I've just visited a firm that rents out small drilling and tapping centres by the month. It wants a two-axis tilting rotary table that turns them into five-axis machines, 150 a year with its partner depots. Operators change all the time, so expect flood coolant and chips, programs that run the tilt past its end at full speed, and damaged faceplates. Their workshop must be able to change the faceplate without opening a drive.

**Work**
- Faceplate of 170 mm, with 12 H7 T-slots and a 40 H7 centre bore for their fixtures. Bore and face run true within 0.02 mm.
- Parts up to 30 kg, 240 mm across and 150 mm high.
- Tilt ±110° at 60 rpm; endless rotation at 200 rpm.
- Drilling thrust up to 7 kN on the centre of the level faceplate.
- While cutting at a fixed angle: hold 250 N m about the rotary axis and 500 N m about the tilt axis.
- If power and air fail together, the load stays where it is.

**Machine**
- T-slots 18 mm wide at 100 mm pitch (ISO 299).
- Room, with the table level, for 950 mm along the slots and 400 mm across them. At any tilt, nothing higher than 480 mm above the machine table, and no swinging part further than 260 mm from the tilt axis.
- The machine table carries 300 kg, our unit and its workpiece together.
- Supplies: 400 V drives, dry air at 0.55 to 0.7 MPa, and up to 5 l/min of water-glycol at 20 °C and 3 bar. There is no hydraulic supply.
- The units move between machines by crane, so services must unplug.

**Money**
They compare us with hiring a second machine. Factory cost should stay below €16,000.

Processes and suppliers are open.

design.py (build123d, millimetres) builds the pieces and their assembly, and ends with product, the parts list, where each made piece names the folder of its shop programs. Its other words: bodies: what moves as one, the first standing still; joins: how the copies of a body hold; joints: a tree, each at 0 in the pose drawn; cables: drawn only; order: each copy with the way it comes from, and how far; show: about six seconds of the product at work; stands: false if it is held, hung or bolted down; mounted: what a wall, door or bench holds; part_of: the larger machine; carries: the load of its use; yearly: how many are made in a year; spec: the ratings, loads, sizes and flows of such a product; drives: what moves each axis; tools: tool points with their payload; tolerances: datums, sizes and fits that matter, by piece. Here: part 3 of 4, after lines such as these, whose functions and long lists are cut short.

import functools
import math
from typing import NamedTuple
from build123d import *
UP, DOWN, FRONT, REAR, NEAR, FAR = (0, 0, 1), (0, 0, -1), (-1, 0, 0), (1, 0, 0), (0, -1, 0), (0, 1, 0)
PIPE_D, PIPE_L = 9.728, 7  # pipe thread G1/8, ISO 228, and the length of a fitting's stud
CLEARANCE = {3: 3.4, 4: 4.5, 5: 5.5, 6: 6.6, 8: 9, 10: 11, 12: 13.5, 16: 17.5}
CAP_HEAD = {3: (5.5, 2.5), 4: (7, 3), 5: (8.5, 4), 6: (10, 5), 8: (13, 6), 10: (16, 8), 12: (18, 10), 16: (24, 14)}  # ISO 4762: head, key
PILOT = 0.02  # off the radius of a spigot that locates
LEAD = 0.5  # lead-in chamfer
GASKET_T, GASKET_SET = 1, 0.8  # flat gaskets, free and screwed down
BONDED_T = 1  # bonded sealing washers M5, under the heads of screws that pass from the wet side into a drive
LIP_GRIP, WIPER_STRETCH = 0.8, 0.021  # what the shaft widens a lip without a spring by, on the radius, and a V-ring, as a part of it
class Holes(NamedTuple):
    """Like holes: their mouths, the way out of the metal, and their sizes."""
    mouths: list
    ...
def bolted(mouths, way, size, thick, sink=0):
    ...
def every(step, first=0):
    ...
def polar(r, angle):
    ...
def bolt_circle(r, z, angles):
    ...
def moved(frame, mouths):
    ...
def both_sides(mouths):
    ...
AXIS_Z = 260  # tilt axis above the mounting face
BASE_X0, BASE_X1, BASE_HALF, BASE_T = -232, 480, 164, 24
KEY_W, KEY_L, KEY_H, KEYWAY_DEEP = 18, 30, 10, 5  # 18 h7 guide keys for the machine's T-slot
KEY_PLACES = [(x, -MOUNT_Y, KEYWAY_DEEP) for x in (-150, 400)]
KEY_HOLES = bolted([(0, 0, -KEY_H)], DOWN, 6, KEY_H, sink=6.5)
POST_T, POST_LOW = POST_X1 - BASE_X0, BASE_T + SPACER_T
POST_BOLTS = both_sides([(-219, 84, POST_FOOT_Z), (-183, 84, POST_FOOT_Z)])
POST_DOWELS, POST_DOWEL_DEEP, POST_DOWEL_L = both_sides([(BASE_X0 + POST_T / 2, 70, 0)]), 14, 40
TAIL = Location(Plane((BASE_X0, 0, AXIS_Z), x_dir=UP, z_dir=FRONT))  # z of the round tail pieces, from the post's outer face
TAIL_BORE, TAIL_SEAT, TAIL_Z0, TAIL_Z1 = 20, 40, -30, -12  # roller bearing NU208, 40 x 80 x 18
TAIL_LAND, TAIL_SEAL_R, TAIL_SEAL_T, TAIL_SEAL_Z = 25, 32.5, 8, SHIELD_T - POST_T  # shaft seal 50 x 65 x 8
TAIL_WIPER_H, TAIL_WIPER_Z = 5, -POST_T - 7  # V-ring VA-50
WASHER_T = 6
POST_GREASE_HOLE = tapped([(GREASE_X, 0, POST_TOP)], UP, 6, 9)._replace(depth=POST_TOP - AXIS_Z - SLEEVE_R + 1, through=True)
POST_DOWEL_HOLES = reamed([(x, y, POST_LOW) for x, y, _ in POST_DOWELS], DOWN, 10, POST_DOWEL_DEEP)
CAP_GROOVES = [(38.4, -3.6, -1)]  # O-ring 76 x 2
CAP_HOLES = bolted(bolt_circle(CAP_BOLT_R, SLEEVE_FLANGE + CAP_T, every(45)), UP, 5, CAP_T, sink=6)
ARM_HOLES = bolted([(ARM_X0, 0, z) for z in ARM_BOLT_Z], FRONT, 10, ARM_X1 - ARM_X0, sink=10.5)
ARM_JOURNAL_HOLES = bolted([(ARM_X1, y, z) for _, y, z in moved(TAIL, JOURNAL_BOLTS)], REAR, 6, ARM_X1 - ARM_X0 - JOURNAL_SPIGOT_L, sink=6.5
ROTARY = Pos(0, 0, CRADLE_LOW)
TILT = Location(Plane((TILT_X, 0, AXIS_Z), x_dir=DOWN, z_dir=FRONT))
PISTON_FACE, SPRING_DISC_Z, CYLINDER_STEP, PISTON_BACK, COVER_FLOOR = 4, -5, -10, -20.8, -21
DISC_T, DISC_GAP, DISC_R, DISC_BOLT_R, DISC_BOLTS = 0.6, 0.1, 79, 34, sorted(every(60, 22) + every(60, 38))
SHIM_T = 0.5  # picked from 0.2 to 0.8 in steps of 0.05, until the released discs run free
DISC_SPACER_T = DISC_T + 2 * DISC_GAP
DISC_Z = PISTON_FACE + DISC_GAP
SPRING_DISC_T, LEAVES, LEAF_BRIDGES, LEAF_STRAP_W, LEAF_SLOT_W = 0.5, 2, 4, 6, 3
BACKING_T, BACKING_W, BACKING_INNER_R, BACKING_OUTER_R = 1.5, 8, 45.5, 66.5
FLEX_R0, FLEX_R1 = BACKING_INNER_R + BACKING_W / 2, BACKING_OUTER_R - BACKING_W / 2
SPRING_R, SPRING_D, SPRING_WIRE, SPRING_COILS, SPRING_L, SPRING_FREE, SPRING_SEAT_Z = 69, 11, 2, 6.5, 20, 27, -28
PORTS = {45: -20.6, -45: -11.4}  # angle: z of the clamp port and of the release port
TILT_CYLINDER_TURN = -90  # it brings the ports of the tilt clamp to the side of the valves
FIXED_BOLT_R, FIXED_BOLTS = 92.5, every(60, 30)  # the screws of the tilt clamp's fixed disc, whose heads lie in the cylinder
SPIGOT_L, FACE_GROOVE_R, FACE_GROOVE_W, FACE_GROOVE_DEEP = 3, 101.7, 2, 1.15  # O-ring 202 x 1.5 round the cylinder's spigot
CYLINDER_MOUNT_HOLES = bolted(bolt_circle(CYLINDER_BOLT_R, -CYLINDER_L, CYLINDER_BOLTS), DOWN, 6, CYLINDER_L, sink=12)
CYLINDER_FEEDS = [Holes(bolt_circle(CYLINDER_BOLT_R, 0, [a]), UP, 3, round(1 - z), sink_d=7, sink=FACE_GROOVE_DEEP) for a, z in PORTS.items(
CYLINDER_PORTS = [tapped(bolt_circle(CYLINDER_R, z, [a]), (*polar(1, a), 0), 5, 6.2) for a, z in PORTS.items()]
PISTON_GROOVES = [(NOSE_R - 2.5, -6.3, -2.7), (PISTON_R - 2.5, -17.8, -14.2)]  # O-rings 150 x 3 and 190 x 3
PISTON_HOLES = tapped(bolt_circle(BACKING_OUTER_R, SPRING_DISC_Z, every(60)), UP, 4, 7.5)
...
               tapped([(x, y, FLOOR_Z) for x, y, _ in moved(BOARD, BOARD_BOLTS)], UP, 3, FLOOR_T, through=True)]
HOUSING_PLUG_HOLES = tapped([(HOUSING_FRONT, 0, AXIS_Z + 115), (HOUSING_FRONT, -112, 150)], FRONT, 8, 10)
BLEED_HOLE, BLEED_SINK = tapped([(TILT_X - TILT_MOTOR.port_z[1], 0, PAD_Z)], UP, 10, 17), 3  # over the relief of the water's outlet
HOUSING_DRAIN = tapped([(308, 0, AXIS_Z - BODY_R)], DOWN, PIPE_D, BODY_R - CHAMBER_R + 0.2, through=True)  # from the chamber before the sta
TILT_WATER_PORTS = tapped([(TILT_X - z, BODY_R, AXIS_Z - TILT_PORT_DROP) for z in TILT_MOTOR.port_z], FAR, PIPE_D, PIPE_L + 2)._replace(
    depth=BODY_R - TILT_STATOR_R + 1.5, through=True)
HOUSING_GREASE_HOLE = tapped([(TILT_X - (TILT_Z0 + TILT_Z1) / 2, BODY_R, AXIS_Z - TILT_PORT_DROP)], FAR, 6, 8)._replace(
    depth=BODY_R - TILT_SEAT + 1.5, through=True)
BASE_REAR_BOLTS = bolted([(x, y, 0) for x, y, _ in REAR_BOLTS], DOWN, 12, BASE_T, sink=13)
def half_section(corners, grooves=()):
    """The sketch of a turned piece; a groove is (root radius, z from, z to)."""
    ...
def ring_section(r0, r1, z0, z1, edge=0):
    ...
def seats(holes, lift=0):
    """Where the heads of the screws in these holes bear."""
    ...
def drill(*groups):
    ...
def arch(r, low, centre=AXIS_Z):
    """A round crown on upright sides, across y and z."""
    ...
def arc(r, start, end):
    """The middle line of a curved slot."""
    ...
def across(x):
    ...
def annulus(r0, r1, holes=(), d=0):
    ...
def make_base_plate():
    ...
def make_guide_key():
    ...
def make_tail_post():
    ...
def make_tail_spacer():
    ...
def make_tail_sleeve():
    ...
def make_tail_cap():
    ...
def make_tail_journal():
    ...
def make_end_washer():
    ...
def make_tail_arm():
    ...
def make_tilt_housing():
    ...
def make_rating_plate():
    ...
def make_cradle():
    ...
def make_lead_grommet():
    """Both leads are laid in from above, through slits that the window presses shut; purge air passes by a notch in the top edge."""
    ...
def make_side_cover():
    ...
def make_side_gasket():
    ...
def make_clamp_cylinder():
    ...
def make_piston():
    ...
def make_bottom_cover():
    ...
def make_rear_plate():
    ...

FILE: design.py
def make_spring_disc():
    """A ring of straps hangs between the two clamped rims, on bridges that go in and out by turns: it lets the piston stroke and keeps it from turning."""
    with BuildPart() as disc:
        with BuildSketch() as windows:
            for side, first in ((-1, 0), (1, 180 / LEAF_BRIDGES)):
                r = (FLEX_R0 + FLEX_R1 + side * (LEAF_STRAP_W + LEAF_SLOT_W)) / 2
                start = math.degrees(math.asin((BRIDGE_W + LEAF_SLOT_W) / 2 / r))
                with PolarLocations(0, LEAF_BRIDGES, first):
                    SlotArc(arc(r, start, 360 / LEAF_BRIDGES - start), LEAF_SLOT_W)
        extrude(annulus(BACKING_INNER_R - BACKING_W / 2, BACKING_OUTER_R + BACKING_W / 2, PISTON_HOLES.mouths + BOSS_HOLES.mouths, CLEARANCE[4]) - windows.sketch,
                amount=SPRING_DISC_T)
    return disc.part


def make_inner_backing_ring():
    with BuildPart() as ring:
        extrude(annulus(BACKING_INNER_R - BACKING_W / 2, BACKING_INNER_R + BACKING_W / 2, BOSS_HOLES.mouths, CLEARANCE[4]), amount=BACKING_T)
    return ring.part


def make_outer_backing_ring():
    with BuildPart() as ring:
        extrude(annulus(BACKING_OUTER_R - BACKING_W / 2, BACKING_OUTER_R + BACKING_W / 2, PISTON_HOLES.mouths, CLEARANCE[4]), amount=BACKING_T)
    return ring.part


def make_clamp_spring():
    with BuildPart() as spring:
        extrude(annulus(SPRING_D / 2 - SPRING_WIRE, SPRING_D / 2), amount=SPRING_L)
    return spring.part


def disc_outline(r):
    """A leaf of the pack that is clamped to a hub."""
    with BuildSketch() as outline:
        add(annulus(BORE_R + 0.15, r, DISC_HUB_HOLES.mouths, CLEARANCE[5]))
        with Locations(*bolt_circle(DISC_DOWEL_R, 0, DISC_DOWELS)):
            Circle(3.15, mode=Mode.SUBTRACT)
    return outline.sketch


def make_brake_disc():
    with BuildPart() as disc:
        extrude(disc_outline(DISC_R), amount=DISC_T)
    return disc.part


def make_fixed_disc():
    """Lies between the two brake discs of the tilt axis. Its rim is a ring of straps, screwed down between six bridges: it strokes, and has no play."""
    with BuildPart() as disc:
        with BuildSketch() as windows:
            add(annulus(FIXED_BAND_R, FIXED_BOLT_R - STRAP_W / 2))
            with PolarLocations(FIXED_BAND_R, len(FIXED_BOLTS)):
                Rectangle(2 * STRAP_W, BRIDGE_W, mode=Mode.SUBTRACT)
            fillet(windows.vertices(), 2.5)
        extrude(annulus(FIXED_DISC_BORE, FIXED_BOLT_R + STRAP_W / 2, FIXED_DISC_HOLES.mouths, CLEARANCE[5]) - windows.sketch, amount=DISC_T)
    return disc.part


def make_disc_spacer():
    with BuildPart() as spacer:
        extrude(disc_outline(HUB_NECK), amount=DISC_SPACER_T)
    return spacer.part


def make_disc_shim():
    with BuildPart() as shim:
        extrude(disc_outline(HUB_NECK), amount=SHIM_T)
    return shim.part


def make_disc_hub():
    with BuildPart() as hub:
        revolve(half_section(DISC_HUB), Axis.Z)
        drill(DISC_HUB_HOLES)
    return hub.part


def lead_slot():
    with BuildSketch() as outline:
        with Locations((ROTARY_MOTOR.r, 0)):
            RectangleRounded(60, 2 * LEAD_SLOT_HALF, 6)
    return outline.sketch


def make_rotary_clamp_ring():
    with BuildPart() as ring:
        revolve(half_section(ROTARY_CLAMP_RING), Axis.Z)
        extrude(Plane.XY.offset(LEAD_SLOT_Z) * lead_slot(), amount=ROTARY_MOTOR.z0, mode=Mode.SUBTRACT)
        drill(*ROTARY_RING_HOLES)
    return ring.part


def lead_notch():
    with BuildSketch() as outline:
        SlotCenterPoint(polar(LEAD_R + 10, LEAD_ANGLE), polar(LEAD_R, LEAD_ANGLE), LEAD_NOTCH)
    return outline.sketch


def relief_arc():
    """The middle line of the relief between two lands."""
    return arc(RELIEF_R, LAND_ANGLE, 360 / len(FIXED_BOLTS) - LAND_ANGLE)

def make_tilt_clamp_ring():
    with BuildPart() as ring:
        revolve(half_section(TILT_CLAMP_RING), Axis.Z)
        extrude(lead_notch(), amount=TILT_MOTOR.z0, mode=Mode.SUBTRACT)
        with BuildSketch(Plane.XY.offset(LAND_Z)):
            with PolarLocations(0, len(FIXED_BOLTS), FIXED_BOLTS[0]):
                SlotArc(relief_arc(), RELIEF_D)
        extrude(amount=TILT_ANVIL - LAND_Z, mode=Mode.SUBTRACT)
        drill(*TILT_RING_HOLES)
    return ring.part


# ================================================================ rotary spindle and faceplate
def make_rotary_spindle():
    with BuildPart() as spindle:
        revolve(half_section(ROTARY_SPINDLE, ROTARY_SPINDLE_GROOVES), Axis.Z)
        drill(*ROTARY_SPINDLE_HOLES)
    return spindle.part


def make_seal_ring():
    with BuildPart() as ring:
        revolve(half_section(SEAL_RING, SEAL_RING_GROOVES), Axis.Z)
        drill(SEAL_RING_HOLES)
    return ring.part


def make_rotary_hub():
    with BuildPart() as hub:
        revolve(half_section(ROTARY_HUB), Axis.Z)
        drill(*ROTARY_HUB_HOLES)
    return hub.part


def make_faceplate():
    with BuildPart() as plate:
        revolve(half_section(FACEPLATE), Axis.Z)
        for width, top, deep in ((SLOT_W, PLATE_TOP, SLOT_NECK), (TEE_W, PLATE_TOP - SLOT_NECK, TEE_H)):
            with BuildSketch(Plane.XY.offset(top)):
                with PolarLocations(PLATE_R, 4):
                    SlotCenterToCenter(2 * (PLATE_R - SLOT_END), width)
            extrude(amount=-deep, mode=Mode.SUBTRACT)
        extrude(Plane.XY.offset(PLATE_LOW) * annulus(ROTARY_LAND, ROTARY_LAND + LABYRINTH_W), amount=LABYRINTH_DEEP, mode=Mode.SUBTRACT)
        for r in RING_MARKS:
            revolve(half_section([(r - RING_MARK_DEEP, PLATE_TOP), (r, PLATE_TOP - RING_MARK_DEEP), (r + RING_MARK_DEEP, PLATE_TOP)]), Axis.Z, mode=Mode.SUBTRACT)
        with BuildSketch(Plane.XY.offset(PLATE_LOW)):
            with PolarLocations(PLATE_R - TICK_DEEP + TICK_D / 2, 360 // TICK_STEP):
                Circle(TICK_D / 2)
        extrude(amount=TICK_L, mode=Mode.SUBTRACT)
        drill(*FACEPLATE_HOLES)
    return plate.part


def make_centre_insert():
    with BuildPart() as insert:
        revolve(half_section(INSERT, INSERT_GROOVES), Axis.Z)
        drill(*INSERT_HOLES)
    return insert.part


def make_index_pointer():
    with BuildPart() as pointer:
        Box(POINTER_W, POINTER_L, POINTER_FOOT, align=(Align.CENTER, Align.MAX, Align.MIN))
        Box(POINTER_W, POINTER_NOSE, POINTER_H, align=(Align.CENTER, Align.MAX, Align.MIN))
        with BuildSketch(Plane.XZ):
            Polygon((-RING_MARK_DEEP, POINTER_H), (0, POINTER_H - RING_MARK_DEEP), (RING_MARK_DEEP, POINTER_H), align=None)
        extrude(amount=POINTER_NOSE, mode=Mode.SUBTRACT)
        drill(POINTER_HOLES)
    return pointer.part


# ================================================================ tilt spindle
def make_tilt_spindle():
    with BuildPart() as spindle:
        revolve(half_section(TILT_SPINDLE, TILT_SPINDLE_GROOVES), Axis.Z)
        drill(*TILT_SPINDLE_HOLES)
    return spindle.part


def make_inner_retainer():
    with BuildPart() as retainer:
        revolve(half_section(INNER_RETAINER), Axis.Z)
        drill(INNER_RETAINER_HOLES)
    return retainer.part


def make_outer_retainer():
    with BuildPart() as retainer:
        revolve(half_section(OUTER_RETAINER, OUTER_RETAINER_GROOVES), Axis.Z)
        drill(OUTER_RETAINER_HOLES)
    return retainer.part


def make_tilt_hub():
    with BuildPart() as hub:
        revolve(half_section(TILT_HUB), Axis.Z)
        drill(*TILT_HUB_HOLES)
    return hub.part


def keyseat_outline():
    """It runs out through the thread, so that a square-ended key bears along the whole lever."""
    with BuildSketch(across(SHAFT_R - SHAFT_KEY_DEEP)) as outline:
        SlotCenterPoint((0, (SHAFT_KEY_Z + SHAFT_END) / 2), (0, SHAFT_KEY_Z), SHAFT_KEY_W)
    return outline.sketch


def make_rear_shaft():
    with BuildPart() as shaft:
        revolve(half_section(REAR_SHAFT, REAR_SHAFT_GROOVES), Axis.Z)
        for key in SHAFT_KEYS:
            extrude(key * keyseat_outline(), amount=SHAFT_KEY_H, mode=Mode.SUBTRACT)
        drill(REAR_SHAFT_HOLES, REAR_SHAFT_DOWEL_HOLES)
    return shaft.part


def make_cable_liner():
    with BuildPart() as liner:
        revolve(half_section(LINER), Axis.Z)
        drill(LINER_HOLES)
    return liner.part


def make_liner_bracket():
    with BuildPart() as bracket:
        with BuildSketch(Plane.XY.offset(LINER_Z)) as outline:
            Circle(BRACKET_W / 2)
            Rectangle(-STOP_BOLTS[0][0], BRACKET_W, align=(Align.MAX, Align.CENTER))
            with Locations((STOP_BOLTS[0][0], 0)):
                Rectangle(BRACKET_BAR_W, BRACKET_BAR_L)
            fillet([v for v in outline.vertices() if v.X < -BRACKET_W], 3)
            Circle(LINER_R + 0.15, mode=Mode.SUBTRACT)
            for places, d in ((STOP_BOLTS, CLEARANCE[8]), (STOP_DOWELS, 8.25)):
                with Locations(*[p[:2] for p in places]):
                    Circle(d / 2, mode=Mode.SUBTRACT)
        extrude(amount=BRACKET_T)
        drill(BRACKET_HOLES)
    return bracket.part


def grommet(bore):
    """Each line is laid in through a slit, which the bore presses shut; purge air passes in the middle."""
    with BuildPart() as disc:
        with BuildSketch():
            add(annulus(PURGE_HOLE / 2, bore + GROMMET_SQUEEZE))
            for name, d in LINES.items():
                with Locations(LINE_PLACES[name]):
                    Circle(d / 2, mode=Mode.SUBTRACT)
            with PolarLocations(LINE_RING, len(LINES)):
                Rectangle(bore, GROMMET_SLIT, align=(Align.MIN, Align.CENTER), mode=Mode.SUBTRACT)
        extrude(amount=GROMMET_T)
    return disc.part


def make_nose_grommet():
    return grommet(NOSE_BORE)


def make_liner_grommet():
    return grommet(LINER_MOUTH)


def stop_outline():
    with BuildSketch() as outline:
        Polygon(*[(x, y) for x, y, _ in STOP_CORNERS], *[(x, -y) for x, y, _ in reversed(STOP_CORNERS)], align=None)
        fillet(outline.vertices(), 1)
    return outline.sketch


def make_stop_block():
    with BuildPart() as block:
        extrude(Plane.XY.offset(STOP_Z) * stop_outline(), amount=REAR_PLATE_Z - STOP_Z, dir=UP)
        drill(*STOP_HOLES, *BUFFER_HOLES, SENSOR_HOLE)
    return block.part


def make_scale_carrier():
    with BuildPart() as carrier:
        revolve(half_section(CARRIER), Axis.Z)
        drill(CARRIER_HOLES)
    return carrier.part


def lever_outline():
    """The rim is the overtravel switch's cam: it is cut down to the hub where it passes the switch within the working range."""
    path_r = LEVER_HUB + CAM_RAMP
    start = CAM_END + math.degrees(math.acos((CAM_R ** 2 + path_r ** 2 - CAM_RAMP ** 2) / (2 * CAM_R * path_r)))
    with BuildSketch() as outline:
        Circle(CAM_R)
        SlotArc(arc(path_r, start, 360 - start), 2 * CAM_RAMP, mode=Mode.SUBTRACT)
        Rectangle(LEVER_L, LEVER_W, align=(Align.MIN, Align.CENTER))
        fillet([v for v in outline.vertices() if 0 < v.X < CAM_R and abs(abs(v.Y) - LEVER_W / 2) < 0.01], LEVER_ROOT)
        fillet(outline.vertices().group_by(Axis.X)[-1], LEVER_TIP)
    return outline.sketch


def make_stop_lever():
    """Its boss reaches through the ring scale to the carrier, and the locknut lies sunk in its hub."""
    with BuildPart() as lever:
        extrude(Plane.XY.offset(LEVER_Z) * lever_outline(), amount=-LEVER_T)
        with BuildSketch(Plane.XY.offset(LEVER_Z)):
            Circle(LEVER_BOSS)
        extrude(amount=CARRIER_END - LEVER_Z)
        with BuildSketch(Plane.XY.offset(NUT_Z)):
            Circle(NUT_ROOM)
        extrude(amount=-NUT_T, mode=Mode.SUBTRACT)
        Hole(SHAFT_R)
        chamfer([e for e in lever.edges().filter_by(GeomType.CIRCLE) if abs(e.radius - SHAFT_R) < 0.01], LEAD)
        Box(2 * HUB_KEYWAY, SHAFT_KEY_W, -NUT_Z, align=(Align.CENTER, Align.CENTER, Align.MAX), mode=Mode.SUBTRACT)
    return lever.part


# ================================================================ rear cover
def rolled_section(r, thickness, low):
    return arch(r, low) - arch(r - thickness, low - 1)


def frame_outline():
    with BuildSketch() as outline:
        add(arch(BASE_HALF, FRAME_LOW))
        add(arch(FRAME_OPENING, FLOOR_Z), mode=Mode.SUBTRACT)
        fillet([v for v in outline.vertices() if v.Y < AXIS_Z - 1], 3)
        with Locations(*FRAME_BOLTS):
            Circle(CLEARANCE[5] / 2, mode=Mode.SUBTRACT)
    return outline.sketch


def make_cover_gasket():
    with BuildPart() as gasket:
        extrude(across(BASE_X1) * frame_outline(), amount=GASKET_T)
    return gasket.part


def make_cover_flange():
    with BuildPart() as flange:
        extrude(across(FRAME_SEAT) * frame_outline(), amount=FRAME_T)
    return flange.part


def make_cover_collar():
    with BuildPart() as collar:
        extrude(across(FRAME_X) * rolled_section(COLLAR_R, FRAME_T, FLOOR_Z), amount=COLLAR_L)
        drill(*COLLAR_HOLES)
    return collar.part


def floor_outline():
    with BuildSketch() as outline:
        with Locations((FRAME_X, 0)):
            Rectangle(FLOOR_X1 - FRAME_X, 2 * COLLAR_R, align=(Align.MIN, Align.CENTER))
        for d, places in ((POWER_HOLE, POWER_PLACES), (SIGNAL_HOLE, SIGNAL_PLACES), (GLAND_HOLE, GLAND_PLACES), (AIR_HOLE, moved(MANIFOLD, AIR_INLETS))):
            with Locations(*[p[:2] for p in places]):
                Circle(d / 2 + 0.15, mode=Mode.SUBTRACT)
    return outline.sketch


def make_connector_plate():
    with BuildPart() as plate:
        extrude(Plane.XY.offset(HOOD_LOW) * floor_outline(), amount=FLOOR_T)
        drill(*FLOOR_HOLES)
    return plate.part


def make_hood():
    with BuildPart() as hood:
        extrude(across(FRAME_X + 0.5) * rolled_section(HOOD_R, HOOD_T, HOOD_LOW), amount=HOOD_X1 - BACK_T - FRAME_X - 0.5)
        drill(*HOOD_HOLES)
    return hood.part


def make_hood_back():
    with BuildPart() as back:
        extrude(across(HOOD_X1 - BACK_T) * arch(HOOD_R, HOOD_LOW), amount=BACK_T)
    return back.part


def make_valve_manifold():
    with BuildPart() as block:
        Box(MANIFOLD_L, MANIFOLD_W, MANIFOLD_H, align=(Align.CENTER, Align.CENTER, Align.MIN))
        drill(*MANIFOLD_TOP_HOLES, *MANIFOLD_LOW_HOLES, SUPPLY_GALLERY, *PLUGGED_GALLERIES)
    return block.part


def make_manifold_gasket():
    with BuildPart() as gasket:
        with BuildSketch():
            Rectangle(MANIFOLD_L, MANIFOLD_W)
            for places, d in ((AIR_INLETS, AIR_HOLE), (MANIFOLD_BOLTS, CLEARANCE[5])):
                with Locations(*places):
                    Circle(d / 2, mode=Mode.SUBTRACT)
        extrude(amount=GASKET_T)
    return gasket.part


def make_junction_board():
    with BuildPart() as board:
        with BuildSketch():
            Rectangle(BOARD_L, BOARD_W)
            with Locations(*BOARD_BOLTS):
                Circle(1.6, mode=Mode.SUBTRACT)
        extrude(amount=BOARD_T)
    return board.part


# ================================================================ bought parts
def hex_socket(across_flats, top, deep):
    with BuildSketch(Plane.XY.offset(top - deep)) as socket:
        RegularPolygon(across_flats / 2, 6, major_radius=False)
    return socket.sketch


def shank(d, length):
    return [(0, -length), (d / 2, -length, min(0.6, 0.12 * d))]


@functools.cache
def cap_screw(d, length):
    head, key = CAP_HEAD[d]
    with BuildPart() as screw:
        revolve(half_section([*shank(d, length), (d / 2, 0), (head / 2, 0), (head / 2, d, 0.09 * d), (0, d)]), Axis.Z)
        extrude(hex_socket(key, d, 0.55 * d), amount=d, mode=Mode.SUBTRACT)
    return screw.part


@functools.cache
def button_screw(d, length):
    r, high = 0.95 * d, 0.55 * d
    with BuildPart() as screw:
        revolve(half_section([*shank(d, length), (d / 2, 0), (r, 0), (r, 0.15 * high), (0.9 * r, 0.4 * high), (0.7 * r, 0.75 * high), (0.42 * r, high), (0, high)]), Axis.Z)
        extrude(hex_socket(0.625 * d, high, 0.6 * high), amount=d, mode=Mode.SUBTRACT)
    return screw.part


@functools.cache
def countersunk_screw(d, length):
    with BuildPart() as screw:
        revolve(half_section([*shank(d, length), (d / 2, -0.62 * d), (1.12 * d, 0), (0, 0)]), Axis.Z)
        extrude(hex_socket(0.625 * d, 0, 0.44 * d), amount=d, mode=Mode.SUBTRACT)
    return screw.part


@functools.cache
def set_screw(d, length):
    with BuildPart() as screw:
        revolve(half_section([*shank(d, length), (d / 2, 0), (0, 0)]), Axis.Z)
        extrude(hex_socket(d / 2, 0, 0.39 * d), amount=d, mode=Mode.SUBTRACT)
    return screw.part


@functools.cache
def plain_ring(r0, r1, z0, z1, edge=0):
    """Dowels, washers and the rings of bearings."""
    with BuildPart() as ring:
        revolve(ring_section(r0, r1, z0, z1, edge), Axis.Z)
    return ring.part


def dowel(d, length):
    return plain_ring(0, d / 2, 0, length, d / 10)


@functools.cache
def o_ring(bore, cord):
    with BuildPart() as ring:
        Torus((bore + cord) / 2, cord / 2)
    return ring.part


def in_groove(groove):
    return Pos(0, 0, (groove[1] + groove[2]) / 2)


@functools.cache
def shaft_seal(r0, r1, z0, z1):
    """A lip seal whose closed side is at z1; its lip looks towards z0."""
    wall = math.copysign(2, z1 - z0)
    with BuildPart() as seal:
        revolve(half_section([(r1, z0), (r1, z1), (r0 + 1, z1), (r0, z0 + 1.5 * wall), (r0, z0 + wall), (r0 + 2.5, z0 + wall / 2),
                              (r0 + 2.5, z1 - wall), (r1 - 2, z1 - wall), (r1 - 2, z0)]), Axis.Z)
    return seal.part


def v_ring(r, high, z0, z1):
    """It grips its shaft, and its lip wipes the face at z0."""
    w, bore = z1 - z0, r * (1 - WIPER_STRETCH)
    with BuildPart() as ring:
        revolve(half_section([(bore, z1, 1), (bore, z0 + 0.25 * w), (r + high - 1, z0), (r + high, z0), (r + high / 2, z0 + 0.25 * w),
                              (r + high, z0 + 0.3 * w), (r + high, z1)]), Axis.Z)
    return ring.part


def roller_race(r0, r1, z0, z1, inner, holes=()):
    r, z = (r0 + r1) / 2 + (-0.03 if inner else 0.03), (z0 + z1) / 2
    seat, ridge = r0 if inner else r1, (z1 - z0) / 4
    with BuildPart() as race:
        revolve(half_section([(seat, z0, 1), (r, z0), (r, z - ridge), (r + ridge, z), (r, z + ridge), (r, z1), (seat, z1, 1)], [] if inner else [(r1 - 1, z - 1, z + 1)]), Axis.Z)
        drill(*holes)
        if not inner:  # two holes lead the grease from the groove to the rollers
            drill(*[Holes([(0, side * r1, z)], (0, side, 0), 2, r1 - r, True) for side in (-1, 1)])
    return race.part


def stator(motor, lug, notch, leak_off=()):
    root, (first, second) = motor.r - WATER_DEEP, banks(motor)
    grooves = [*[(root, z, z + motor.pitch - WATER_RIB) for z in (motor.water_z + k * motor.pitch for k in range(2 * motor.bank))], *leak_off]
    with BuildPart() as part:
        revolve(half_section([(motor.gap_r, motor.z0), (motor.flange_r, motor.z0, LEAD), (motor.flange_r, motor.z0 + STATOR_FLANGE_T, LEAD),
                              (motor.r - PILOT, motor.z0 + STATOR_FLANGE_T), (motor.r - PILOT, motor.z1, 1), (motor.gap_r, motor.z1, 1)], grooves + jacket_grooves(motor)), Axis.Z)
        for angle, (z0, z1) in (*zip(motor.ports, (first, second)), (sum(motor.ports) / 2 + 180, (first[0], second[1]))):
            with Locations(Rot(Z=angle) * Pos(root + 0.1, 0, z0)):
                Box(WATER_DEEP, WATER_SLOT, z1 - z0, align=(Align.MIN, Align.CENTER, Align.MIN), mode=Mode.SUBTRACT)
        add(lug)
        add(notch, mode=Mode.SUBTRACT)
        drill(bolted(bolt_circle(motor.bolt_r, motor.z0, every(30, 15)), DOWN, motor.bolt, STATOR_FLANGE_T))
    return part.part


def rotor_threads(motor):
    return Holes(motor.rotor_bolts, DOWN, motor.bolt, 14, flat=True)


def rotor(motor):
    with BuildPart() as part:
        revolve(ring_section(motor.rotor_bore, motor.gap_r - AIR_GAP, motor.rotor_z0, motor.rotor_z1, LEAD), Axis.Z)
        drill(rotor_threads(motor))
    return part.part


@functools.cache
def ring_scale():
    with BuildPart() as ring:
        extrude(annulus(HUB_NECK, SCALE_R, bolt_circle(SCALE_BOLT_R, 0, every(60)), CLEARANCE[3]), amount=SCALE_T)
    return ring.part


HEAD_HOLES = bolted([(x, y, HEAD_H) for x, y, _ in HEAD_BOLTS], UP, 3, HEAD_H, sink=HEAD_SINK)


@functools.cache
def read_head():
    with BuildPart() as head:
        with BuildSketch() as outline:
            with Locations((HEAD_R0, 0)):
                Rectangle(HEAD_R1, HEAD_L, align=(Align.MIN, Align.CENTER))
            Circle(HEAD_R1, mode=Mode.INTERSECT)
            fillet([v for v in outline.vertices() if abs(v.Y) > 1], 2)
        extrude(amount=HEAD_H)
        drill(HEAD_HOLES)
    return head.part


@functools.cache
def shaft_key():
    with BuildPart() as key:
        with Locations((SHAFT_R - SHAFT_KEY_DEEP, 0, SHAFT_KEY_Z)):
            Box(SHAFT_KEY_H, SHAFT_KEY_W, SHAFT_KEY_L, align=(Align.MIN, Align.CENTER, Align.MAX))
        chamfer(key.edges().filter_by(Axis.Z), LEAD)
    return key.part


@functools.cache
def stop_buffer():
    """Hollow barrel of elastomer, screwed down through its foot."""
    r, hole = BUFFER_D / 2, CLEARANCE[6] / 2
    with BuildPart() as damper:
        revolve(half_section([(hole, 0), (r - 6.5, 0), (r - 1.5, 0.25 * BUFFER_L), (r, 0.5 * BUFFER_L), (r - 1.5, 0.75 * BUFFER_L), (r - 6.5, BUFFER_L), (6, BUFFER_L),
                              (r - 6, 0.5 * BUFFER_L), (7, BUFFER_FOOT), (hole, BUFFER_FOOT)]), Axis.Z)
    return damper.part


def locknut():
    with BuildPart() as nut:
        revolve(ring_section(THREAD_R, 35, -NUT_T, 0, LEAD), Axis.Z)
        with PolarLocations(35, 4):
            Box(5, 6, 2 * NUT_T, mode=Mode.SUBTRACT)
    return nut.part


@functools.cache
def drive_rivet():
    with BuildPart() as rivet:
        revolve(half_section([(0, -5), (1, -5, 0.3), (1, 0), (1.9, 0), (1.7, 0.7), (1, 1.2), (0, 1.3)]), Axis.Z)
    return rivet.part


@functools.cache
def elbow(thread, thread_l, r, high, reach):
    """Banjo elbow, whose mouth looks along x."""
    with BuildPart() as fitting:
        revolve(half_section([*shank(thread, thread_l), (thread / 2, 0), (r, 0), (r, high + r + 1, 1), (0, high + r + 1)]), Axis.Z)
        with Locations(Pos(0, 0, high) * Rot(Y=90)):
            Cylinder(r - 0.2, reach, align=(Align.CENTER, Align.CENTER, Align.MIN))
        extrude(hex_socket(3, high + r + 1, 1), amount=1, mode=Mode.SUBTRACT)
    return fitting.part


AIR_ELBOW, WATER_ELBOW = (5, 4, 4, 10, 14), (PIPE_D, PIPE_L, 6.5, 13, 20)


@functools.cache
def grease_nipple():
    with BuildPart() as nipple:
        revolve(half_section([*shank(6, 5.5), (3, 0), (3, 3), (2, 4.5), (2, 6), (3.25, 7.5), (2, 10.5), (0, 10.5)]), Axis.Z)
        with BuildSketch():
            RegularPolygon(3.5, 6, major_radius=False)
        extrude(amount=3)
    return nipple.part


@functools.cache
def stud_fitting(thread, thread_l, across_flats, length, bore=0):
    """A hexagon body on a threaded stud: fittings, air inlet, silencer, orifice, one-way valves, switches, standoff."""
    with BuildPart() as fitting:
        revolve(half_section([*shank(thread, thread_l), (thread / 2, 0), (0, 0)]), Axis.Z)
        with BuildSketch():
            RegularPolygon(across_flats / 2, 6, major_radius=False)
        extrude(amount=length)
        if bore:
            with Locations((0, 0, length)):
                Hole(bore / 2, 0.75 * length)
    return fitting.part


def air_inlet():
    """An adaptor, with a quick-coupling plug screwed into it."""
    with BuildPart() as inlet:
        add(stud_fitting(PIPE_D, PIPE_L, 17, 18))
        revolve(half_section([(0, 17), (7, 17), (7, 24), (5, 24), (5, 32), (6, 33), (6, 35), (5, 36), (5, 46, LEAD), (0, 46)]), Axis.Z)
        with Locations((0, 0, 46)):
            Hole(3.5, 34)
    return inlet.part


@functools.cache
def hose_gland():
    """Its hexagon bears on z = 0; the cap nut above squeezes a rubber sleeve onto the hose."""
    with BuildPart() as gland:
        revolve(half_section([*shank(GLAND_HOLE, GLAND_THREAD_L), (GLAND_HOLE / 2, GLAND_L, 1.5), (0, GLAND_L)]), Axis.Z)
        for z, high in ((0, 4), (7, 8)):
            with BuildSketch(Plane.XY.offset(z)):
                RegularPolygon(7.5, 6, major_radius=False)
            extrude(amount=high)
        Hole(LINES["water in"] / 2)
    return gland.part


@functools.cache
def sensor_nut():
    with BuildPart() as nut:
        with BuildSketch():
            RegularPolygon(6.5, 6, major_radius=False)
        extrude(amount=SENSOR_NUT_T)
        revolve(ring_section(SENSOR_D / 2, 7.5, 0, SENSOR_NUT_T, LEAD), Axis.Z, mode=Mode.INTERSECT)
    return nut.part


@functools.cache
def receptacle(thread, barrel):
    """Circular bulkhead receptacle with its keyway and, behind, its cable clamp; the flange bears on z = 0 and the plug comes from +z."""
    end = -SOCKET_THREAD_L - SOCKET_GLAND_L
    with BuildPart() as socket:
        revolve(half_section([(0, end), (thread / 2 - 1.5, end, 1), (thread / 2 - 1.5, -SOCKET_THREAD_L), (thread / 2, -SOCKET_THREAD_L, LEAD), (thread / 2, 0),
                              (barrel / 2 + 2, 0), (barrel / 2 + 2, 3), (barrel / 2, 3),
                              (barrel / 2, 20, LEAD), (barrel / 2 - 2, 20), (barrel / 2 - 2, 8), (0, 8)]), Axis.Z)
        with Locations((barrel / 2 - 2, 0, 14)):
            Box(2, 2, 12, mode=Mode.SUBTRACT)
    return socket.part


@functools.cache
def panel_nut(thread):
    with BuildPart() as nut:
        with BuildSketch():
            RegularPolygon(thread / 2 + 2, 6, major_radius=False)
            Circle(thread / 2, mode=Mode.SUBTRACT)
        extrude(amount=PANEL_NUT_T)
    return nut.part


@functools.cache
def earth_lug():
    """Ring terminal on its toothed washer; the barrel lies along x."""
    with BuildPart() as lug:
        Cylinder(4, LUG_T, align=(Align.CENTER, Align.CENTER, Align.MIN))
        Box(LUG_L, 4, LUG_T, align=(Align.MIN, Align.CENTER, Align.MIN))
        with Locations((LUG_L, 0, 0)):
            Box(7, 4.5, 4.5, align=(Align.MAX, Align.CENTER, Align.MIN))
        Hole(2.15)
    return lug.part

def hood_strip():
    """One closed loop: over the collar, and round the three free edges of the floor."""
    with BuildPart() as strip:
        extrude(across(HOOD_BOLT_X - STRIP_W / 2) * rolled_section(COLLAR_R + STRIP_T, STRIP_T, HOOD_LOW), amount=STRIP_W)
        with BuildSketch(Plane.XY.offset(HOOD_LOW)):
            with Locations((HOOD_BOLT_X, 0)):
                Rectangle(FLOOR_X1 + STRIP_T - HOOD_BOLT_X, 2 * (COLLAR_R + STRIP_T), align=(Align.MIN, Align.CENTER))
                Rectangle(FLOOR_X1 - HOOD_BOLT_X, 2 * COLLAR_R, align=(Align.MIN, Align.CENTER), mode=Mode.SUBTRACT)
        extrude(amount=FLOOR_T)
        drill(*STRIP_HOLES)
    return strip.part


@functools.cache
def valve():
    """Its four ports are in its sole, on a gasket of its own; the coil is at +y."""
    with BuildPart() as body:
        Box(VALVE_W, VALVE_L, VALVE_H, align=(Align.CENTER, Align.CENTER, Align.MIN))
        with Locations((0, VALVE_L / 2, VALVE_H)):
            Box(VALVE_W - 1, COIL_L, VALVE_H - 2, align=(Align.CENTER, Align.MIN, Align.MAX))
        drill(bolted(VALVE_BOLTS, DOWN, 3, VALVE_H), Holes(both_sides([(0, y, 0) for y in (FEED_Y, WORK_Y[1])]), DOWN, VALVE_PORT_D, 6, flat=True))
    return body.part


COUPLING_THREADS = Holes([(POCKET_X1, y, z) for _, y, z in COUPLING_HOLES.mouths], REAR, 5, 10, flat=True)


def harness_coupling():
    """The two receptacles on their foot, with the plugs of the motor's and the read heads' leads in them."""
    with BuildPart() as coupling:
        with Locations((POCKET_X1, 0, COUPLING_Z)):
            Box(35, 44, 16, align=(Align.MAX, Align.CENTER, Align.CENTER))
        for y, d in COUPLING_PLUGS.items():
            with Locations((COUPLING_X, y, COUPLING_Z)):
                Cylinder(d / 2, COUPLING_L)
        drill(COUPLING_THREADS)
    return coupling.part


def rotary_stator():
    with BuildPart() as lug:
        with Locations((ROTARY_MOTOR.r - 7, LUG_Y, ROTARY_MOTOR.z0)):
            Box(14, LUG_W, LUG_H, align=(Align.CENTER, Align.CENTER, Align.MAX))
    with BuildPart() as notch:
        with Locations((FLANGE_NOTCH_R, LUG_Y, ROTARY_MOTOR.z0)):
            Box(14, LUG_W, STATOR_FLANGE_T, align=(Align.MIN, Align.CENTER, Align.MIN))
    return stator(ROTARY_MOTOR, lug.part, notch.part, [(ROTARY_MOTOR.r - 1.6, LEAK_OFF_Z - LEAK_OFF_W / 2, LEAK_OFF_Z + LEAK_OFF_W / 2)])


def tilt_stator():
    with BuildPart() as gland:
        with Locations((*polar(LEAD_R, LEAD_ANGLE), TILT_MOTOR.z0)):
            Cylinder(5.8, 8, align=(Align.CENTER, Align.CENTER, Align.MAX))
    (z0, _), (_, z1) = banks(TILT_MOTOR)
    with BuildPart() as vent:
        with Locations((-TILT_MOTOR.r, 0, z0)):
            Box(2 * VENT_DEEP, VENT_W, z1 - z0, align=(Align.CENTER, Align.CENTER, Align.MIN))
    return stator(TILT_MOTOR, gland.part, vent.part)


# ================================================================ places
def on(frame, places):
    return [frame * place for place in places]


def at(mouths, lift=0):
    return [Pos(x, y, z + lift) for x, y, z in mouths]


def stator_seats(motor):
    return seats(bolted(bolt_circle(motor.bolt_r, motor.z0, STATOR_BOLTS), DOWN, motor.bolt, STATOR_FLANGE_T))


def mouth_towards(holes, way):
    return [Location(Plane(p, x_dir=way, z_dir=holes.way)) for p in holes.mouths]


STAND = Pos(0, 0, KEY_H - KEYWAY_DEEP)  # heights count from the mounting face; the guide keys reach below it, to the floor
AXES, CYLINDERS = [TILT, ROTARY], [TILT * Rot(Z=TILT_CYLINDER_TURN), ROTARY]
BACKING_Z = SPRING_DISC_Z + LEAVES * SPRING_DISC_T
TILT_SCALE = TILT * Pos(0, 0, TILT_SCALE_Z - SCALE_T) * Rot(Z=30)
ROTARY_SCALE = ROTARY * Pos(0, 0, ROTARY_SCALE_Z)
SCALE_SCREWS = seats(bolted(bolt_circle(SCALE_BOLT_R, 0, every(60)), DOWN, 3, SCALE_T))
INNER_RACE_THREADS = Holes(ROTARY_INNER_BOLTS, UP, 5, ROTARY_Z1 - ROTARY_Z0, True)
POINTER = Pos(0, POINTER_Y, DECK_Z)
HEADS = on(TILT, TILT_HEADS) + on(ROTARY, ROTARY_HEADS)
AIR_ELBOWS = [CYLINDERS[0] * mouth_towards(port, (*polar(1, a - math.copysign(90, a)), 0))[0] for a, port in zip(PORTS, CYLINDER_PORTS)]  # their mouths look at each other
AIR_ELBOWS += [mouth_towards(port, REAR)[0] for port in AIR_PORTS]
WATER_ELBOWS = [mouth_towards(port, REAR)[0] for port in WATER_PORTS]
SEALED_SCREWS = on(ROTARY, seats(SEAL_RING_HOLES) + seats(ROTARY_SPINDLE_BOLTS)) + seats(COUPLING_HOLES)
DRAINS = seats(HOUSING_DRAIN) + seats(POCKET_DRAIN) + on(ROTARY, seats(BOTTOM_COVER_DRAIN)) + seats(FLOOR_DRAINS)
EARTH_LUGS = [TILT * mouth_towards(TILT_RING_EARTH, (1, 0, 0))[0], Pos(*EARTH_PLACE) * Rot(Z=180)]

if __name__ == "__main__":
    guide_key, side_cover, side_gasket = make_guide_key(), make_side_cover(), make_side_gasket()
    cylinder, piston, spring_disc, brake_disc, clamp_spring = make_clamp_cylinder(), make_piston(), make_spring_disc(), make_brake_disc(), make_clamp_spring()
    inner_backing, outer_backing, disc_shim = make_inner_backing_ring(), make_outer_backing_ring(), make_disc_shim()
    assembly = Compound(children=[
        Location() * make_base_plate(),  # Base plate-1
        *[p * guide_key for p in at(KEY_PLACES)],  # Guide key
        *[p * seats(KEY_HOLES)[0] * cap_screw(6, 12) for p in at(KEY_PLACES)],  # Key screw
        Location() * make_tilt_housing(),  # Tilt housing-1
        *[p * dowel(12, 32) for p in at(FOOT_DOWELS, -FOOT_DOWEL_DEEP)],  # Foot dowel
        *[p * cap_screw(16, 45) for p in at(FOOT_BOLTS, SEAT_Z - BASE_T)],  # Foot screw
        *[p * cap_screw(12, 30) for p in seats(BASE_REAR_BOLTS)],  # Rear foot screw
        *[p * set_screw(8, 6) for p in seats(HOUSING_PLUG_HOLES, -1.5)],  # Housing plug
        *[p * stud_fitting(PIPE_D, PIPE_L, 14, 22, 8) for p in seats(TILT_WATER_PORTS)],  # Water coupling
        *[seats(hole)[0] * grease_nipple() for hole in (HOUSING_GREASE_HOLE, CRADLE_GREASE_HOLE)],  # Grease nipple
        seats(BLEED_HOLE, -BLEED_SINK)[0] * set_screw(10, 12),  # Bleed valve-1
        *[p * stud_fitting(PIPE_D, PIPE_L, 13, 9, 4) for p in DRAINS],  # Drain valve
        *[p * stud_fitting(6, 6, 8, 6, 3) for p in seats(WEEP_PORTS)],  # Weep valve
        LABEL * make_rating_plate(),  # Rating plate-1
        *[p * drive_rivet() for p in on(LABEL, at(LABEL_RIVETS, LABEL_T))],  # Drive rivet
        TILT * make_tilt_spindle(),  # Tilt spindle-1
        TILT * in_groove(TILT_SPINDLE_GROOVES[0]) * o_ring(86, 2),  # Flange ring-1
        TILT * roller_race(TILT_BORE, TILT_SEAT, TILT_Z0, TILT_Z1, True),  # Tilt bearing inner ring-1
        TILT * roller_race(TILT_BORE, TILT_SEAT, TILT_Z0, TILT_Z1, False),  # Tilt bearing outer ring-1
        TILT * make_inner_retainer(),  # Inner retainer-1
        *[p * cap_screw(6, 20) for p in on(TILT, seats(INNER_RETAINER_HOLES))],  # Inner retainer screw
        TILT * make_outer_retainer(),  # Outer retainer-1
        TILT * in_groove(OUTER_RETAINER_GROOVES[0]) * o_ring(186, 2),  # Retainer ring-1
        TILT * shaft_seal(TILT_LAND, TILT_SEAL_R, TILT_SEAL_Z, TILT_SEAL_Z - TILT_SEAL_T),  # Flange seal-1
        TILT * v_ring(TILT_LAND, TILT_WIPER_H, RETAINER_FACE, RETAINER_FACE + TILT_WIPER_W),  # Flange wiper-1
        *[p * cap_screw(5, 12) for p in on(TILT, seats(OUTER_RETAINER_HOLES))],  # Outer retainer screw
        *[p * dowel(10, 24) for p in on(TILT, at(FLANGE_DOWEL, -13))],  # Flange dowel
        TILT * tilt_stator(),  # Tilt stator-1
        *[TILT * in_groove(groove) * o_ring(206, 2) for groove in jacket_grooves(TILT_MOTOR)],  # Tilt jacket ring
        *[p * cap_screw(6, 18) for p in on(TILT, stator_seats(TILT_MOTOR))],  # Tilt stator screw
        TILT * rotor(TILT_MOTOR),  # Tilt rotor-1
        TILT * make_tilt_hub(),  # Tilt hub-1
        *[p * cap_screw(6, 16) for p in on(TILT, seats(TILT_ROTOR_HOLES))],  # Tilt rotor screw
        *[axis * at(HUB_DOWEL_HOLE.mouths, -8)[0] * dowel(6, 16) for axis in AXES],  # Hub dowel
        *[axis * p * cap_screw(8, 30) for axis in AXES for p in seats(TILT_HUB_HOLES[0])],  # Hub screw
        TILT * make_tilt_clamp_ring(),  # Tilt clamp ring-1
        *[p * dowel(6, 35) for p in on(TILT, seats(REAR_SHAFT_DOWEL_HOLES, -5))],  # Shaft dowel
        *[p * cap_screw(6, 30) for p in on(TILT, seats(TILT_RING_BOLTS))],  # Tilt clamp ring screw
        *[axis * Pos(0, 0, z) * disc_shim for axis, z in zip(AXES, (TILT_DISC_FACE, ROTARY_DISC_FACE))],  # Disc shim
        TILT * Pos(0, 0, TILT_DISC_FACE - DISC_T) * brake_disc,  # Brake disc-1
        *[axis * Pos(0, 0, DISC_Z) * brake_disc for axis in AXES],  # Brake disc
        TILT * Pos(0, 0, FIXED_DISC_Z) * make_fixed_disc(),  # Fixed disc-1
        *[p * cap_screw(5, 10) for p in on(TILT, seats(FIXED_DISC_HOLES, DISC_T))],  # Fixed disc screw
        TILT * Pos(0, 0, DISC_Z + DISC_T) * make_disc_spacer(),  # Disc spacer-1
        TILT * make_rear_shaft(),  # Rear shaft-1
        *[p * cap_screw(5, 20) for p in on(TILT, seats(REAR_SHAFT_HOLES))],  # Rear shaft screw
        *[place * cylinder for place in CYLINDERS],  # Clamp cylinder
        *[place * Pos(0, 0, 0.75 - FACE_GROOVE_DEEP) * o_ring(202, 1.5) for place in CYLINDERS],  # Cylinder ring
        *[place * seats(feed, 0.75)[0] * o_ring(4, 1.5) for place in CYLINDERS for feed in CYLINDER_FEEDS],  # Port ring
        *[place * p * cap_screw(6, 25) for place in CYLINDERS for p in seats(CYLINDER_MOUNT_HOLES)],  # Cylinder screw
        *[p * elbow(*AIR_ELBOW) for p in AIR_ELBOWS],  # Air elbow
        *[p * elbow(*WATER_ELBOW) for p in WATER_ELBOWS],  # Water elbow
        *[ROTARY * seats(port)[0] * set_screw(5, 5) for port in CYLINDER_PORTS],  # Port plug
        *[MANIFOLD * p * set_screw(5, 5) for holes in PLUGGED_GALLERIES for p in seats(holes)],  # Gallery plug
        *[axis * piston for axis in AXES],  # Piston
        *[axis * in_groove(PISTON_GROOVES[0]) * o_ring(150, 3) for axis in AXES],  # Nose ring
        *[axis * in_groove(PISTON_GROOVES[1]) * o_ring(190, 3) for axis in AXES],  # Piston ring
        *[axis * in_groove(COVER_GROOVES[0]) * o_ring(114, 3) for axis in AXES],  # Boss ring
        *[axis * in_groove(COVER_GROOVES[1]) * o_ring(192, 2) for axis in AXES],  # Cover ring
        *[axis * Pos(x, y, SPRING_SEAT_Z) * clamp_spring for axis in AXES for x, y, _ in PISTON_POCKETS.mouths],  # Clamp spring
        *[axis * Pos(0, 0, SPRING_DISC_Z + k * SPRING_DISC_T) * spring_disc for axis in AXES for k in range(LEAVES)],  # Spring disc
        *[axis * Pos(0, 0, BACKING_Z) * inner_backing for axis in AXES],  # Inner backing ring
        *[axis * Pos(0, 0, BACKING_Z) * outer_backing for axis in AXES],  # Outer backing ring
        *[axis * p * cap_screw(4, 8) for axis in AXES for p in at(PISTON_HOLES.mouths + BOSS_HOLES.mouths, LEAVES * SPRING_DISC_T + BACKING_T)],  # Spring disc screw
        TILT * make_rear_plate(),  # Rear plate-1
        TILT * shaft_seal(REAR_LAND, REAR_SEAL_R, REAR_SEAL_Z + REAR_SEAL_T, REAR_SEAL_Z),  # Rear seal-1
        *[p * cap_screw(6, 30) for p in on(TILT, seats(REAR_PLATE_BOLTS))],  # Rear plate screw
        *[axis * p * set_screw(8, 8) for axis, holes in zip(AXES, (REAR_PLATE_JACK_HOLES, BOTTOM_COVER_JACK_HOLES)) for p in seats(holes)],  # Release plug
        *[p * shaft_key() for p in on(TILT, SHAFT_KEYS)],  # Shaft key
        TILT * make_scale_carrier(),  # Scale carrier-1
        *[place * ring_scale() for place in (TILT_SCALE, ROTARY_SCALE)],  # Ring scale
        *[place * p * cap_screw(3, 14) for place in (TILT_SCALE, ROTARY_SCALE) for p in SCALE_SCREWS],  # Scale screw
        *[place * read_head() for place in HEADS],  # Read head
        *[place * p * cap_screw(3, 14) for place in HEADS[:2] for p in seats(HEAD_HOLES)],  # Tilt head screw
        *[place * p * cap_screw(3, 12) for place in HEADS[2:] for p in seats(HEAD_HOLES)],  # Rotary head screw
        TILT * make_stop_block(),  # Stop block-1
        *[p * dowel(8, 50) for p in on(TILT, at(STOP_DOWELS, LINER_Z - REAR_PLATE_Z))],  # Stop dowel
        *[p * Rot(X=180) * cap_screw(8, 50) for p in on(TILT, at(STOP_BOLTS, LINER_Z - REAR_PLATE_Z))],  # Stop screw
        *[TILT * seats(hole)[0] * stop_buffer() for hole in BUFFER_HOLES],  # Stop buffer
        *[TILT * seats(hole, BUFFER_FOOT)[0] * cap_screw(6, 12) for hole in BUFFER_HOLES],  # Buffer screw
        TILT * SENSOR * plain_ring(0, SENSOR_D / 2, 0, SENSOR_L, LEAD),  # Overtravel switch-1
        *[TILT * seats(SENSOR_HOLE, lift)[0] * sensor_nut() for lift in (0, -SENSOR_HOLE.depth - SENSOR_NUT_T)],  # Switch nut
        TILT * make_stop_lever(),  # Stop lever-1
        TILT * Pos(0, 0, NUT_Z) * locknut(),  # Locknut-1
        TILT * make_liner_bracket(),  # Liner bracket-1
        TILT * make_cable_liner(),  # Cable liner-1
        *[p * cap_screw(4, 6) for p in on(TILT, seats(LINER_HOLES))],  # Liner screw
        TILT * Pos(0, 0, LINER_GROMMET_Z - GROMMET_T) * make_liner_grommet(),  # Liner grommet-1
        TILT * Pos(0, 0, NOSE_GROMMET_Z) * make_nose_grommet(),  # Nose grommet-1
        Location() * make_cradle(),  # Cradle-1
        *[seats(sink, 0)[0] * Pos(0, 0, -sink.depth) * cap_screw(10, 40) for sink in CRADLE_SINKS],  # Cradle screw
        *[p * set_screw(8, 6) for holes in (SIDE_PLUG_HOLES, *CROWN_PLUG_HOLES, CRADLE_TOP_HOLES[1]) for p in seats(holes, -1.5)],  # Cradle plug
        Location() * make_lead_grommet(),  # Lead grommet-1
        Pos(*LEAK_SWITCH) * stud_fitting(5, 7, 14, LEAK_SWITCH_L),  # Leak switch-1
        ROTARY * shaft_seal(ROTARY_BORE - LIP_GRIP, GREASE_SEAL_R, GREASE_SEAL_Z, GREASE_SEAL_Z - GREASE_SEAL_T),  # Grease seal-1
        Location() * harness_coupling(),  # Harness coupling-1
        *[p * cap_screw(5, 20) for p in seats(COUPLING_HOLES, BONDED_T)],  # Coupling screw
        *[p * plain_ring(2.85, 4.5, 0, BONDED_T) for p in SEALED_SCREWS],  # Bonded washer
        *[p * side_gasket for p in SIDE_COVERS],  # Side gasket
        *[p * Pos(0, 0, GASKET_SET) * side_cover for p in SIDE_COVERS],  # Side cover
        *[p * Pos(x, y, GASKET_SET + SIDE_T) * button_screw(4, 10) for p in SIDE_COVERS for x, y in SIDE_BOLTS],  # Side cover screw
        ROTARY * roller_race(ROTARY_BORE, ROTARY_SEAT, ROTARY_Z0, ROTARY_Z1, True, [INNER_RACE_THREADS]),  # Rotary bearing inner ring-1
        ROTARY * roller_race(ROTARY_BORE, ROTARY_SEAT, ROTARY_Z0, ROTARY_Z1, False, [bolted(ROTARY_OUTER_BOLTS, DOWN, 5, ROTARY_Z1 - ROTARY_Z0)]),  # Rotary bearing outer ring-1
        ROTARY * make_seal_ring(),  # Seal ring-1
        ROTARY * in_groove(SEAL_RING_GROOVES[0]) * o_ring(161, 2),  # Deck ring-1
        ROTARY * shaft_seal(ROTARY_LAND, ROTARY_SEAL_R, ROTARY_SEAL_Z, ROTARY_SEAL_Z - ROTARY_SEAL_T),  # Table seal-1
        *[p * cap_screw(5, 40) for p in on(ROTARY, seats(SEAL_RING_HOLES, BONDED_T))],  # Seal ring screw
        ROTARY * make_rotary_spindle(),  # Rotary spindle-1
        ROTARY * in_groove(ROTARY_SPINDLE_GROOVES[0]) * o_ring(46, 2),  # Faceplate ring-1
        *[p * cap_screw(5, 20) for p in on(ROTARY, seats(ROTARY_SPINDLE_BOLTS, BONDED_T))],  # Spindle screw
        ROTARY * rotary_stator(),  # Rotary stator-1
        *[ROTARY * in_groove(groove) * o_ring(172, 2) for groove in jacket_grooves(ROTARY_MOTOR)],  # Rotary jacket ring
        *[p * cap_screw(5, 16) for p in on(ROTARY, stator_seats(ROTARY_MOTOR))],  # Rotary stator screw
        ROTARY * rotor(ROTARY_MOTOR),  # Rotary rotor-1
        ROTARY * make_rotary_hub(),  # Rotary hub-1
        *[p * cap_screw(5, 16) for p in on(ROTARY, seats(ROTARY_ROTOR_HOLES))],  # Rotary rotor screw
        ROTARY * make_rotary_clamp_ring(),  # Rotary clamp ring-1
        *[p * cap_screw(5, 35) for p in on(ROTARY, seats(ROTARY_RING_BOLTS))],  # Rotary clamp ring screw
        ROTARY * make_disc_hub(),  # Disc hub-1
        *[p * cap_screw(5, 16) for p in on(ROTARY, seats(DISC_HUB_HOLES))],  # Disc hub screw
        ROTARY * make_bottom_cover(),  # Bottom cover-1
        *[p * cap_screw(6, 16) for p in on(ROTARY, seats(BOTTOM_COVER_BOLTS))],  # Bottom cover screw
        ROTARY * make_faceplate(),  # Faceplate-1
        *[p * dowel(6, 16) for p in on(ROTARY, at(PLATE_DOWEL, -8))],  # Faceplate dowel
        *[p * cap_screw(8, 25) for p in on(ROTARY, seats(FACEPLATE_BOLTS))],  # Faceplate screw
        ROTARY * make_centre_insert(),  # Centre insert-1
        ROTARY * in_groove(INSERT_GROOVES[0]) * o_ring(36, 2),  # Insert ring-1
        *[p * countersunk_screw(4, 10) for p in on(ROTARY, seats(INSERT_BOLTS))],  # Insert screw
        POINTER * make_index_pointer(),  # Index pointer-1
        POINTER * seats(POINTER_HOLES)[0] * button_screw(4, 10),  # Pointer screw-1
        Location() * make_tail_arm(),  # Tail arm-1
        *[p * dowel(8, 30) for p in seats(CRADLE_TAIL_HOLES[1], -12)],  # Arm dowel

        *[p * cap_screw(10, 30) for p in seats(ARM_HOLES)],  # Arm screw
        TAIL * make_tail_journal(),  # Tail journal-1
        *[p * cap_screw(6, 20) for p in seats(ARM_JOURNAL_HOLES)],  # Journal screw
        *[p * dowel(10, POST_DOWEL_L) for p in at(POST_DOWEL_HOLES.mouths, POST_DOWEL_DEEP - 1 - POST_DOWEL_L)],  # Post dowel
        Location() * make_tail_spacer(),  # Tail spacer-1
        Location() * make_tail_post(),  # Tail post-1
        *[p * plain_ring(5.25, 10, 0, 2) for p in at(POST_BOLTS)],  # Post washer
        *[p * cap_screw(10, 50) for p in at(POST_BOLTS, 2)],  # Post screw
        seats(POST_GREASE_HOLE, -1)[0] * set_screw(6, 6),  # Grease plug-1
        TAIL * make_tail_sleeve(),  # Tail sleeve-1
        TAIL * shaft_seal(TAIL_LAND, TAIL_SEAL_R, TAIL_SEAL_Z, TAIL_SEAL_Z + TAIL_SEAL_T),  # Tail seal-1
        TAIL * v_ring(TAIL_LAND, TAIL_WIPER_H, -POST_T, TAIL_WIPER_Z),  # Tail wiper-1
        TAIL * plain_ring(TAIL_BORE, TAIL_LAND + 0.5, TAIL_Z0, TAIL_Z1, LEAD),  # Tail bearing inner ring-1
        TAIL * plain_ring(TAIL_LAND + 0.55, TAIL_SEAT, TAIL_Z0, TAIL_Z1, 1),  # Tail bearing outer ring-1
        TAIL * make_end_washer(),  # End washer-1
        TAIL * Pos(0, 0, TAIL_Z1 + WASHER_T) * cap_screw(8, 18),  # End screw-1
        TAIL * make_tail_cap(),  # Tail cap-1
        TAIL * in_groove(CAP_GROOVES[0]) * o_ring(76, 2),  # Cap ring-1
        *[p * cap_screw(5, 20) for p in on(TAIL, seats(CAP_HOLES))],  # Cap screw
        Location() * make_cover_gasket(),  # Cover gasket-1
        Location() * make_cover_flange(),  # Cover flange-1
        Location() * make_cover_collar(),  # Cover collar-1
        Location() * make_connector_plate(),  # Connector plate-1
        *[Pos(FRAME_X, y, z) * Rot(Y=90) * cap_screw(5, 12) for y, z in FRAME_BOLTS],  # Cover flange screw
        *[p * Rot(X=180) * receptacle(POWER_HOLE, 23) for p in at(POWER_PLACES)],  # Power socket
        *[p * panel_nut(POWER_HOLE) for p in at(POWER_PLACES, FLOOR_T)],  # Power socket nut
        *[p * Rot(X=180) * receptacle(SIGNAL_HOLE, 17) for p in at(SIGNAL_PLACES)],  # Signal socket
        *[p * panel_nut(SIGNAL_HOLE) for p in at(SIGNAL_PLACES, FLOOR_T)],  # Signal socket nut
        *[p * hose_gland() for p in at(GLAND_PLACES, FLOOR_T)],  # Hose gland
        *[p * panel_nut(GLAND_HOLE) for p in at(GLAND_PLACES, -PANEL_NUT_T)],  # Hose gland nut
        MANIFOLD * make_valve_manifold(),  # Valve manifold-1
        MANIFOLD * Pos(0, 0, -GASKET_SET) * make_manifold_gasket(),  # Manifold gasket-1
        *[p * cap_screw(5, 16) for p in seats(FLOOR_BOLTS)],  # Manifold screw
        *[p * valve() for p in on(MANIFOLD, VALVE_PLACES)],  # Clamp valve
        *[p * q * cap_screw(3, 30) for p in on(MANIFOLD, VALVE_PLACES) for q in at(VALVE_BOLTS, VALVE_H)],  # Valve screw
        *[p * stud_fitting(5, 4, 8, OUTLET_L, 4) for p in on(MANIFOLD, seats(OUTLET_HOLES))],  # Air outlet
        *[p * stud_fitting(5, 4, 12, SWITCH_L) for p in on(MANIFOLD, at(SWITCH_HOLES.mouths))],  # Pressure switch
        MANIFOLD * seats(SUPPLY_GALLERY)[0] * stud_fitting(5, 4, 8, 10, 3),  # Purge orifice-1
        MANIFOLD * at(AIR_INLETS)[0] * Rot(X=180) * air_inlet(),  # Air inlet-1
        MANIFOLD * at(AIR_INLETS)[1] * Rot(X=180) * stud_fitting(PIPE_D, PIPE_L, 13, 16),  # Silencer-1
        *[p * stud_fitting(3, 4, 5.5, STANDOFF_L, 3) for p in on(BOARD, at(BOARD_BOLTS, -STANDOFF_L))],  # Standoff
        BOARD * make_junction_board(),  # Junction board-1
        *[p * cap_screw(3, 6) for p in on(BOARD, at(BOARD_BOLTS, BOARD_T))],  # Board screw
        *[p * earth_lug() for p in EARTH_LUGS],  # Earth lug
        *[p * Pos(0, 0, LUG_T) * cap_screw(4, 6) for p in EARTH_LUGS],  # Earth screw
        Location() * hood_strip(),  # Hood seal-1
        *[seats(hole)[0] * plain_ring(2.15, HOOD_SPACER_D / 2, 0, STRIP_SET) for hole in COLLAR_HOLES],  # Hood spacer
        Location() * make_hood(),  # Hood-1
        Location() * make_hood_back(),  # Hood back-1
        *[seats(holes)[0] * button_screw(4, 8) for holes in HOOD_HOLES],  # Hood screw
    ])
    for copy in assembly.children:
        copy.move(STAND)

# ================================================================ product
IRON, STEEL, ALLOY, MILD, SHEET, SPRING = "cast iron", "steel C45", "alloy steel 42CrMo4", "mild steel S235", "steel DC01", "spring steel"
SILVER, BLACK, BRIGHT, BLUED = "#b9bcc8 paint", "#141418 paint", "#cfd2da steel", "blackened steel"
MADE = {
    "Base plate": (STEEL, BRIGHT), "Guide key": (STEEL, BLUED), "Tilt housing": (IRON, SILVER), "Rating plate": ("aluminium 5052-H32", "aluminium"),
    "Tilt spindle": (ALLOY, BRIGHT), "Inner retainer": (STEEL, BRIGHT), "Outer retainer": (STEEL, BRIGHT), "Tilt hub": (STEEL, BRIGHT),
    "Tilt clamp ring": (ALLOY, BLUED), "Brake disc": (SPRING, BLUED), "Fixed disc": (SPRING, BLUED), "Disc spacer": (SPRING, BLUED),
    "Rear shaft": (ALLOY, BRIGHT), "Clamp cylinder": ("aluminium 7075-T6", "#7d7358 anodised aluminium"), "Piston": (ALLOY, BLUED), "Clamp spring": (SPRING, BRIGHT),
    "Spring disc": (SPRING, BRIGHT), "Inner backing ring": (MILD, BLUED), "Outer backing ring": (MILD, BLUED), "Rear plate": ("aluminium 7075-T6", "#7d7358 anodised aluminium"),
    "Scale carrier": (STEEL, BRIGHT), "Stop lever": (STEEL, BLUED), "Cradle": (IRON, SILVER), "Side cover": (MILD, SILVER), "Side gasket": ("rubber NBR", "black rubber"),
    "Seal ring": (STEEL, BLUED), "Rotary spindle": (ALLOY, BRIGHT), "Rotary hub": (STEEL, BRIGHT), "Rotary clamp ring": (ALLOY, BLUED), "Disc hub": (STEEL, BRIGHT),
    "Bottom cover": (STEEL, BLUED), "Faceplate": (ALLOY, BRIGHT), "Centre insert": (STEEL, BRIGHT), "Index pointer": ("stainless steel 303", "stainless steel"),
    "Tail arm": (STEEL, BRIGHT), "Tail journal": (ALLOY, BRIGHT), "Tail spacer": (MILD, BRIGHT), "Tail post": (IRON, SILVER), "Tail sleeve": (STEEL, BRIGHT),
    "End washer": (STEEL, BRIGHT), "Tail cap": (STEEL, BRIGHT), "Cover flange": (MILD, BLACK), "Cover collar": (MILD, BLACK), "Connector plate": (MILD, BLACK),
    "Hood": (SHEET, BLACK), "Hood back": (SHEET, BLACK), "Junction board": ("FR4", "green plastic"), "Disc shim": (SPRING, BLUED),
    "Stop block": (STEEL, BLUED), "Cable liner": ("acetal (POM)", "white plastic"), "Cover gasket": ("rubber NBR", "black rubber"), "Liner bracket": (MILD, BLUED),
    "Liner grommet": ("rubber NBR", "black rubber"), "Nose grommet": ("rubber NBR", "black rubber"), "Valve manifold": ("aluminium 6061-T6", "aluminium"),
    "Manifold gasket": ("rubber NBR", "black rubber"), "Lead grommet": ("rubber NBR", "black rubber")}
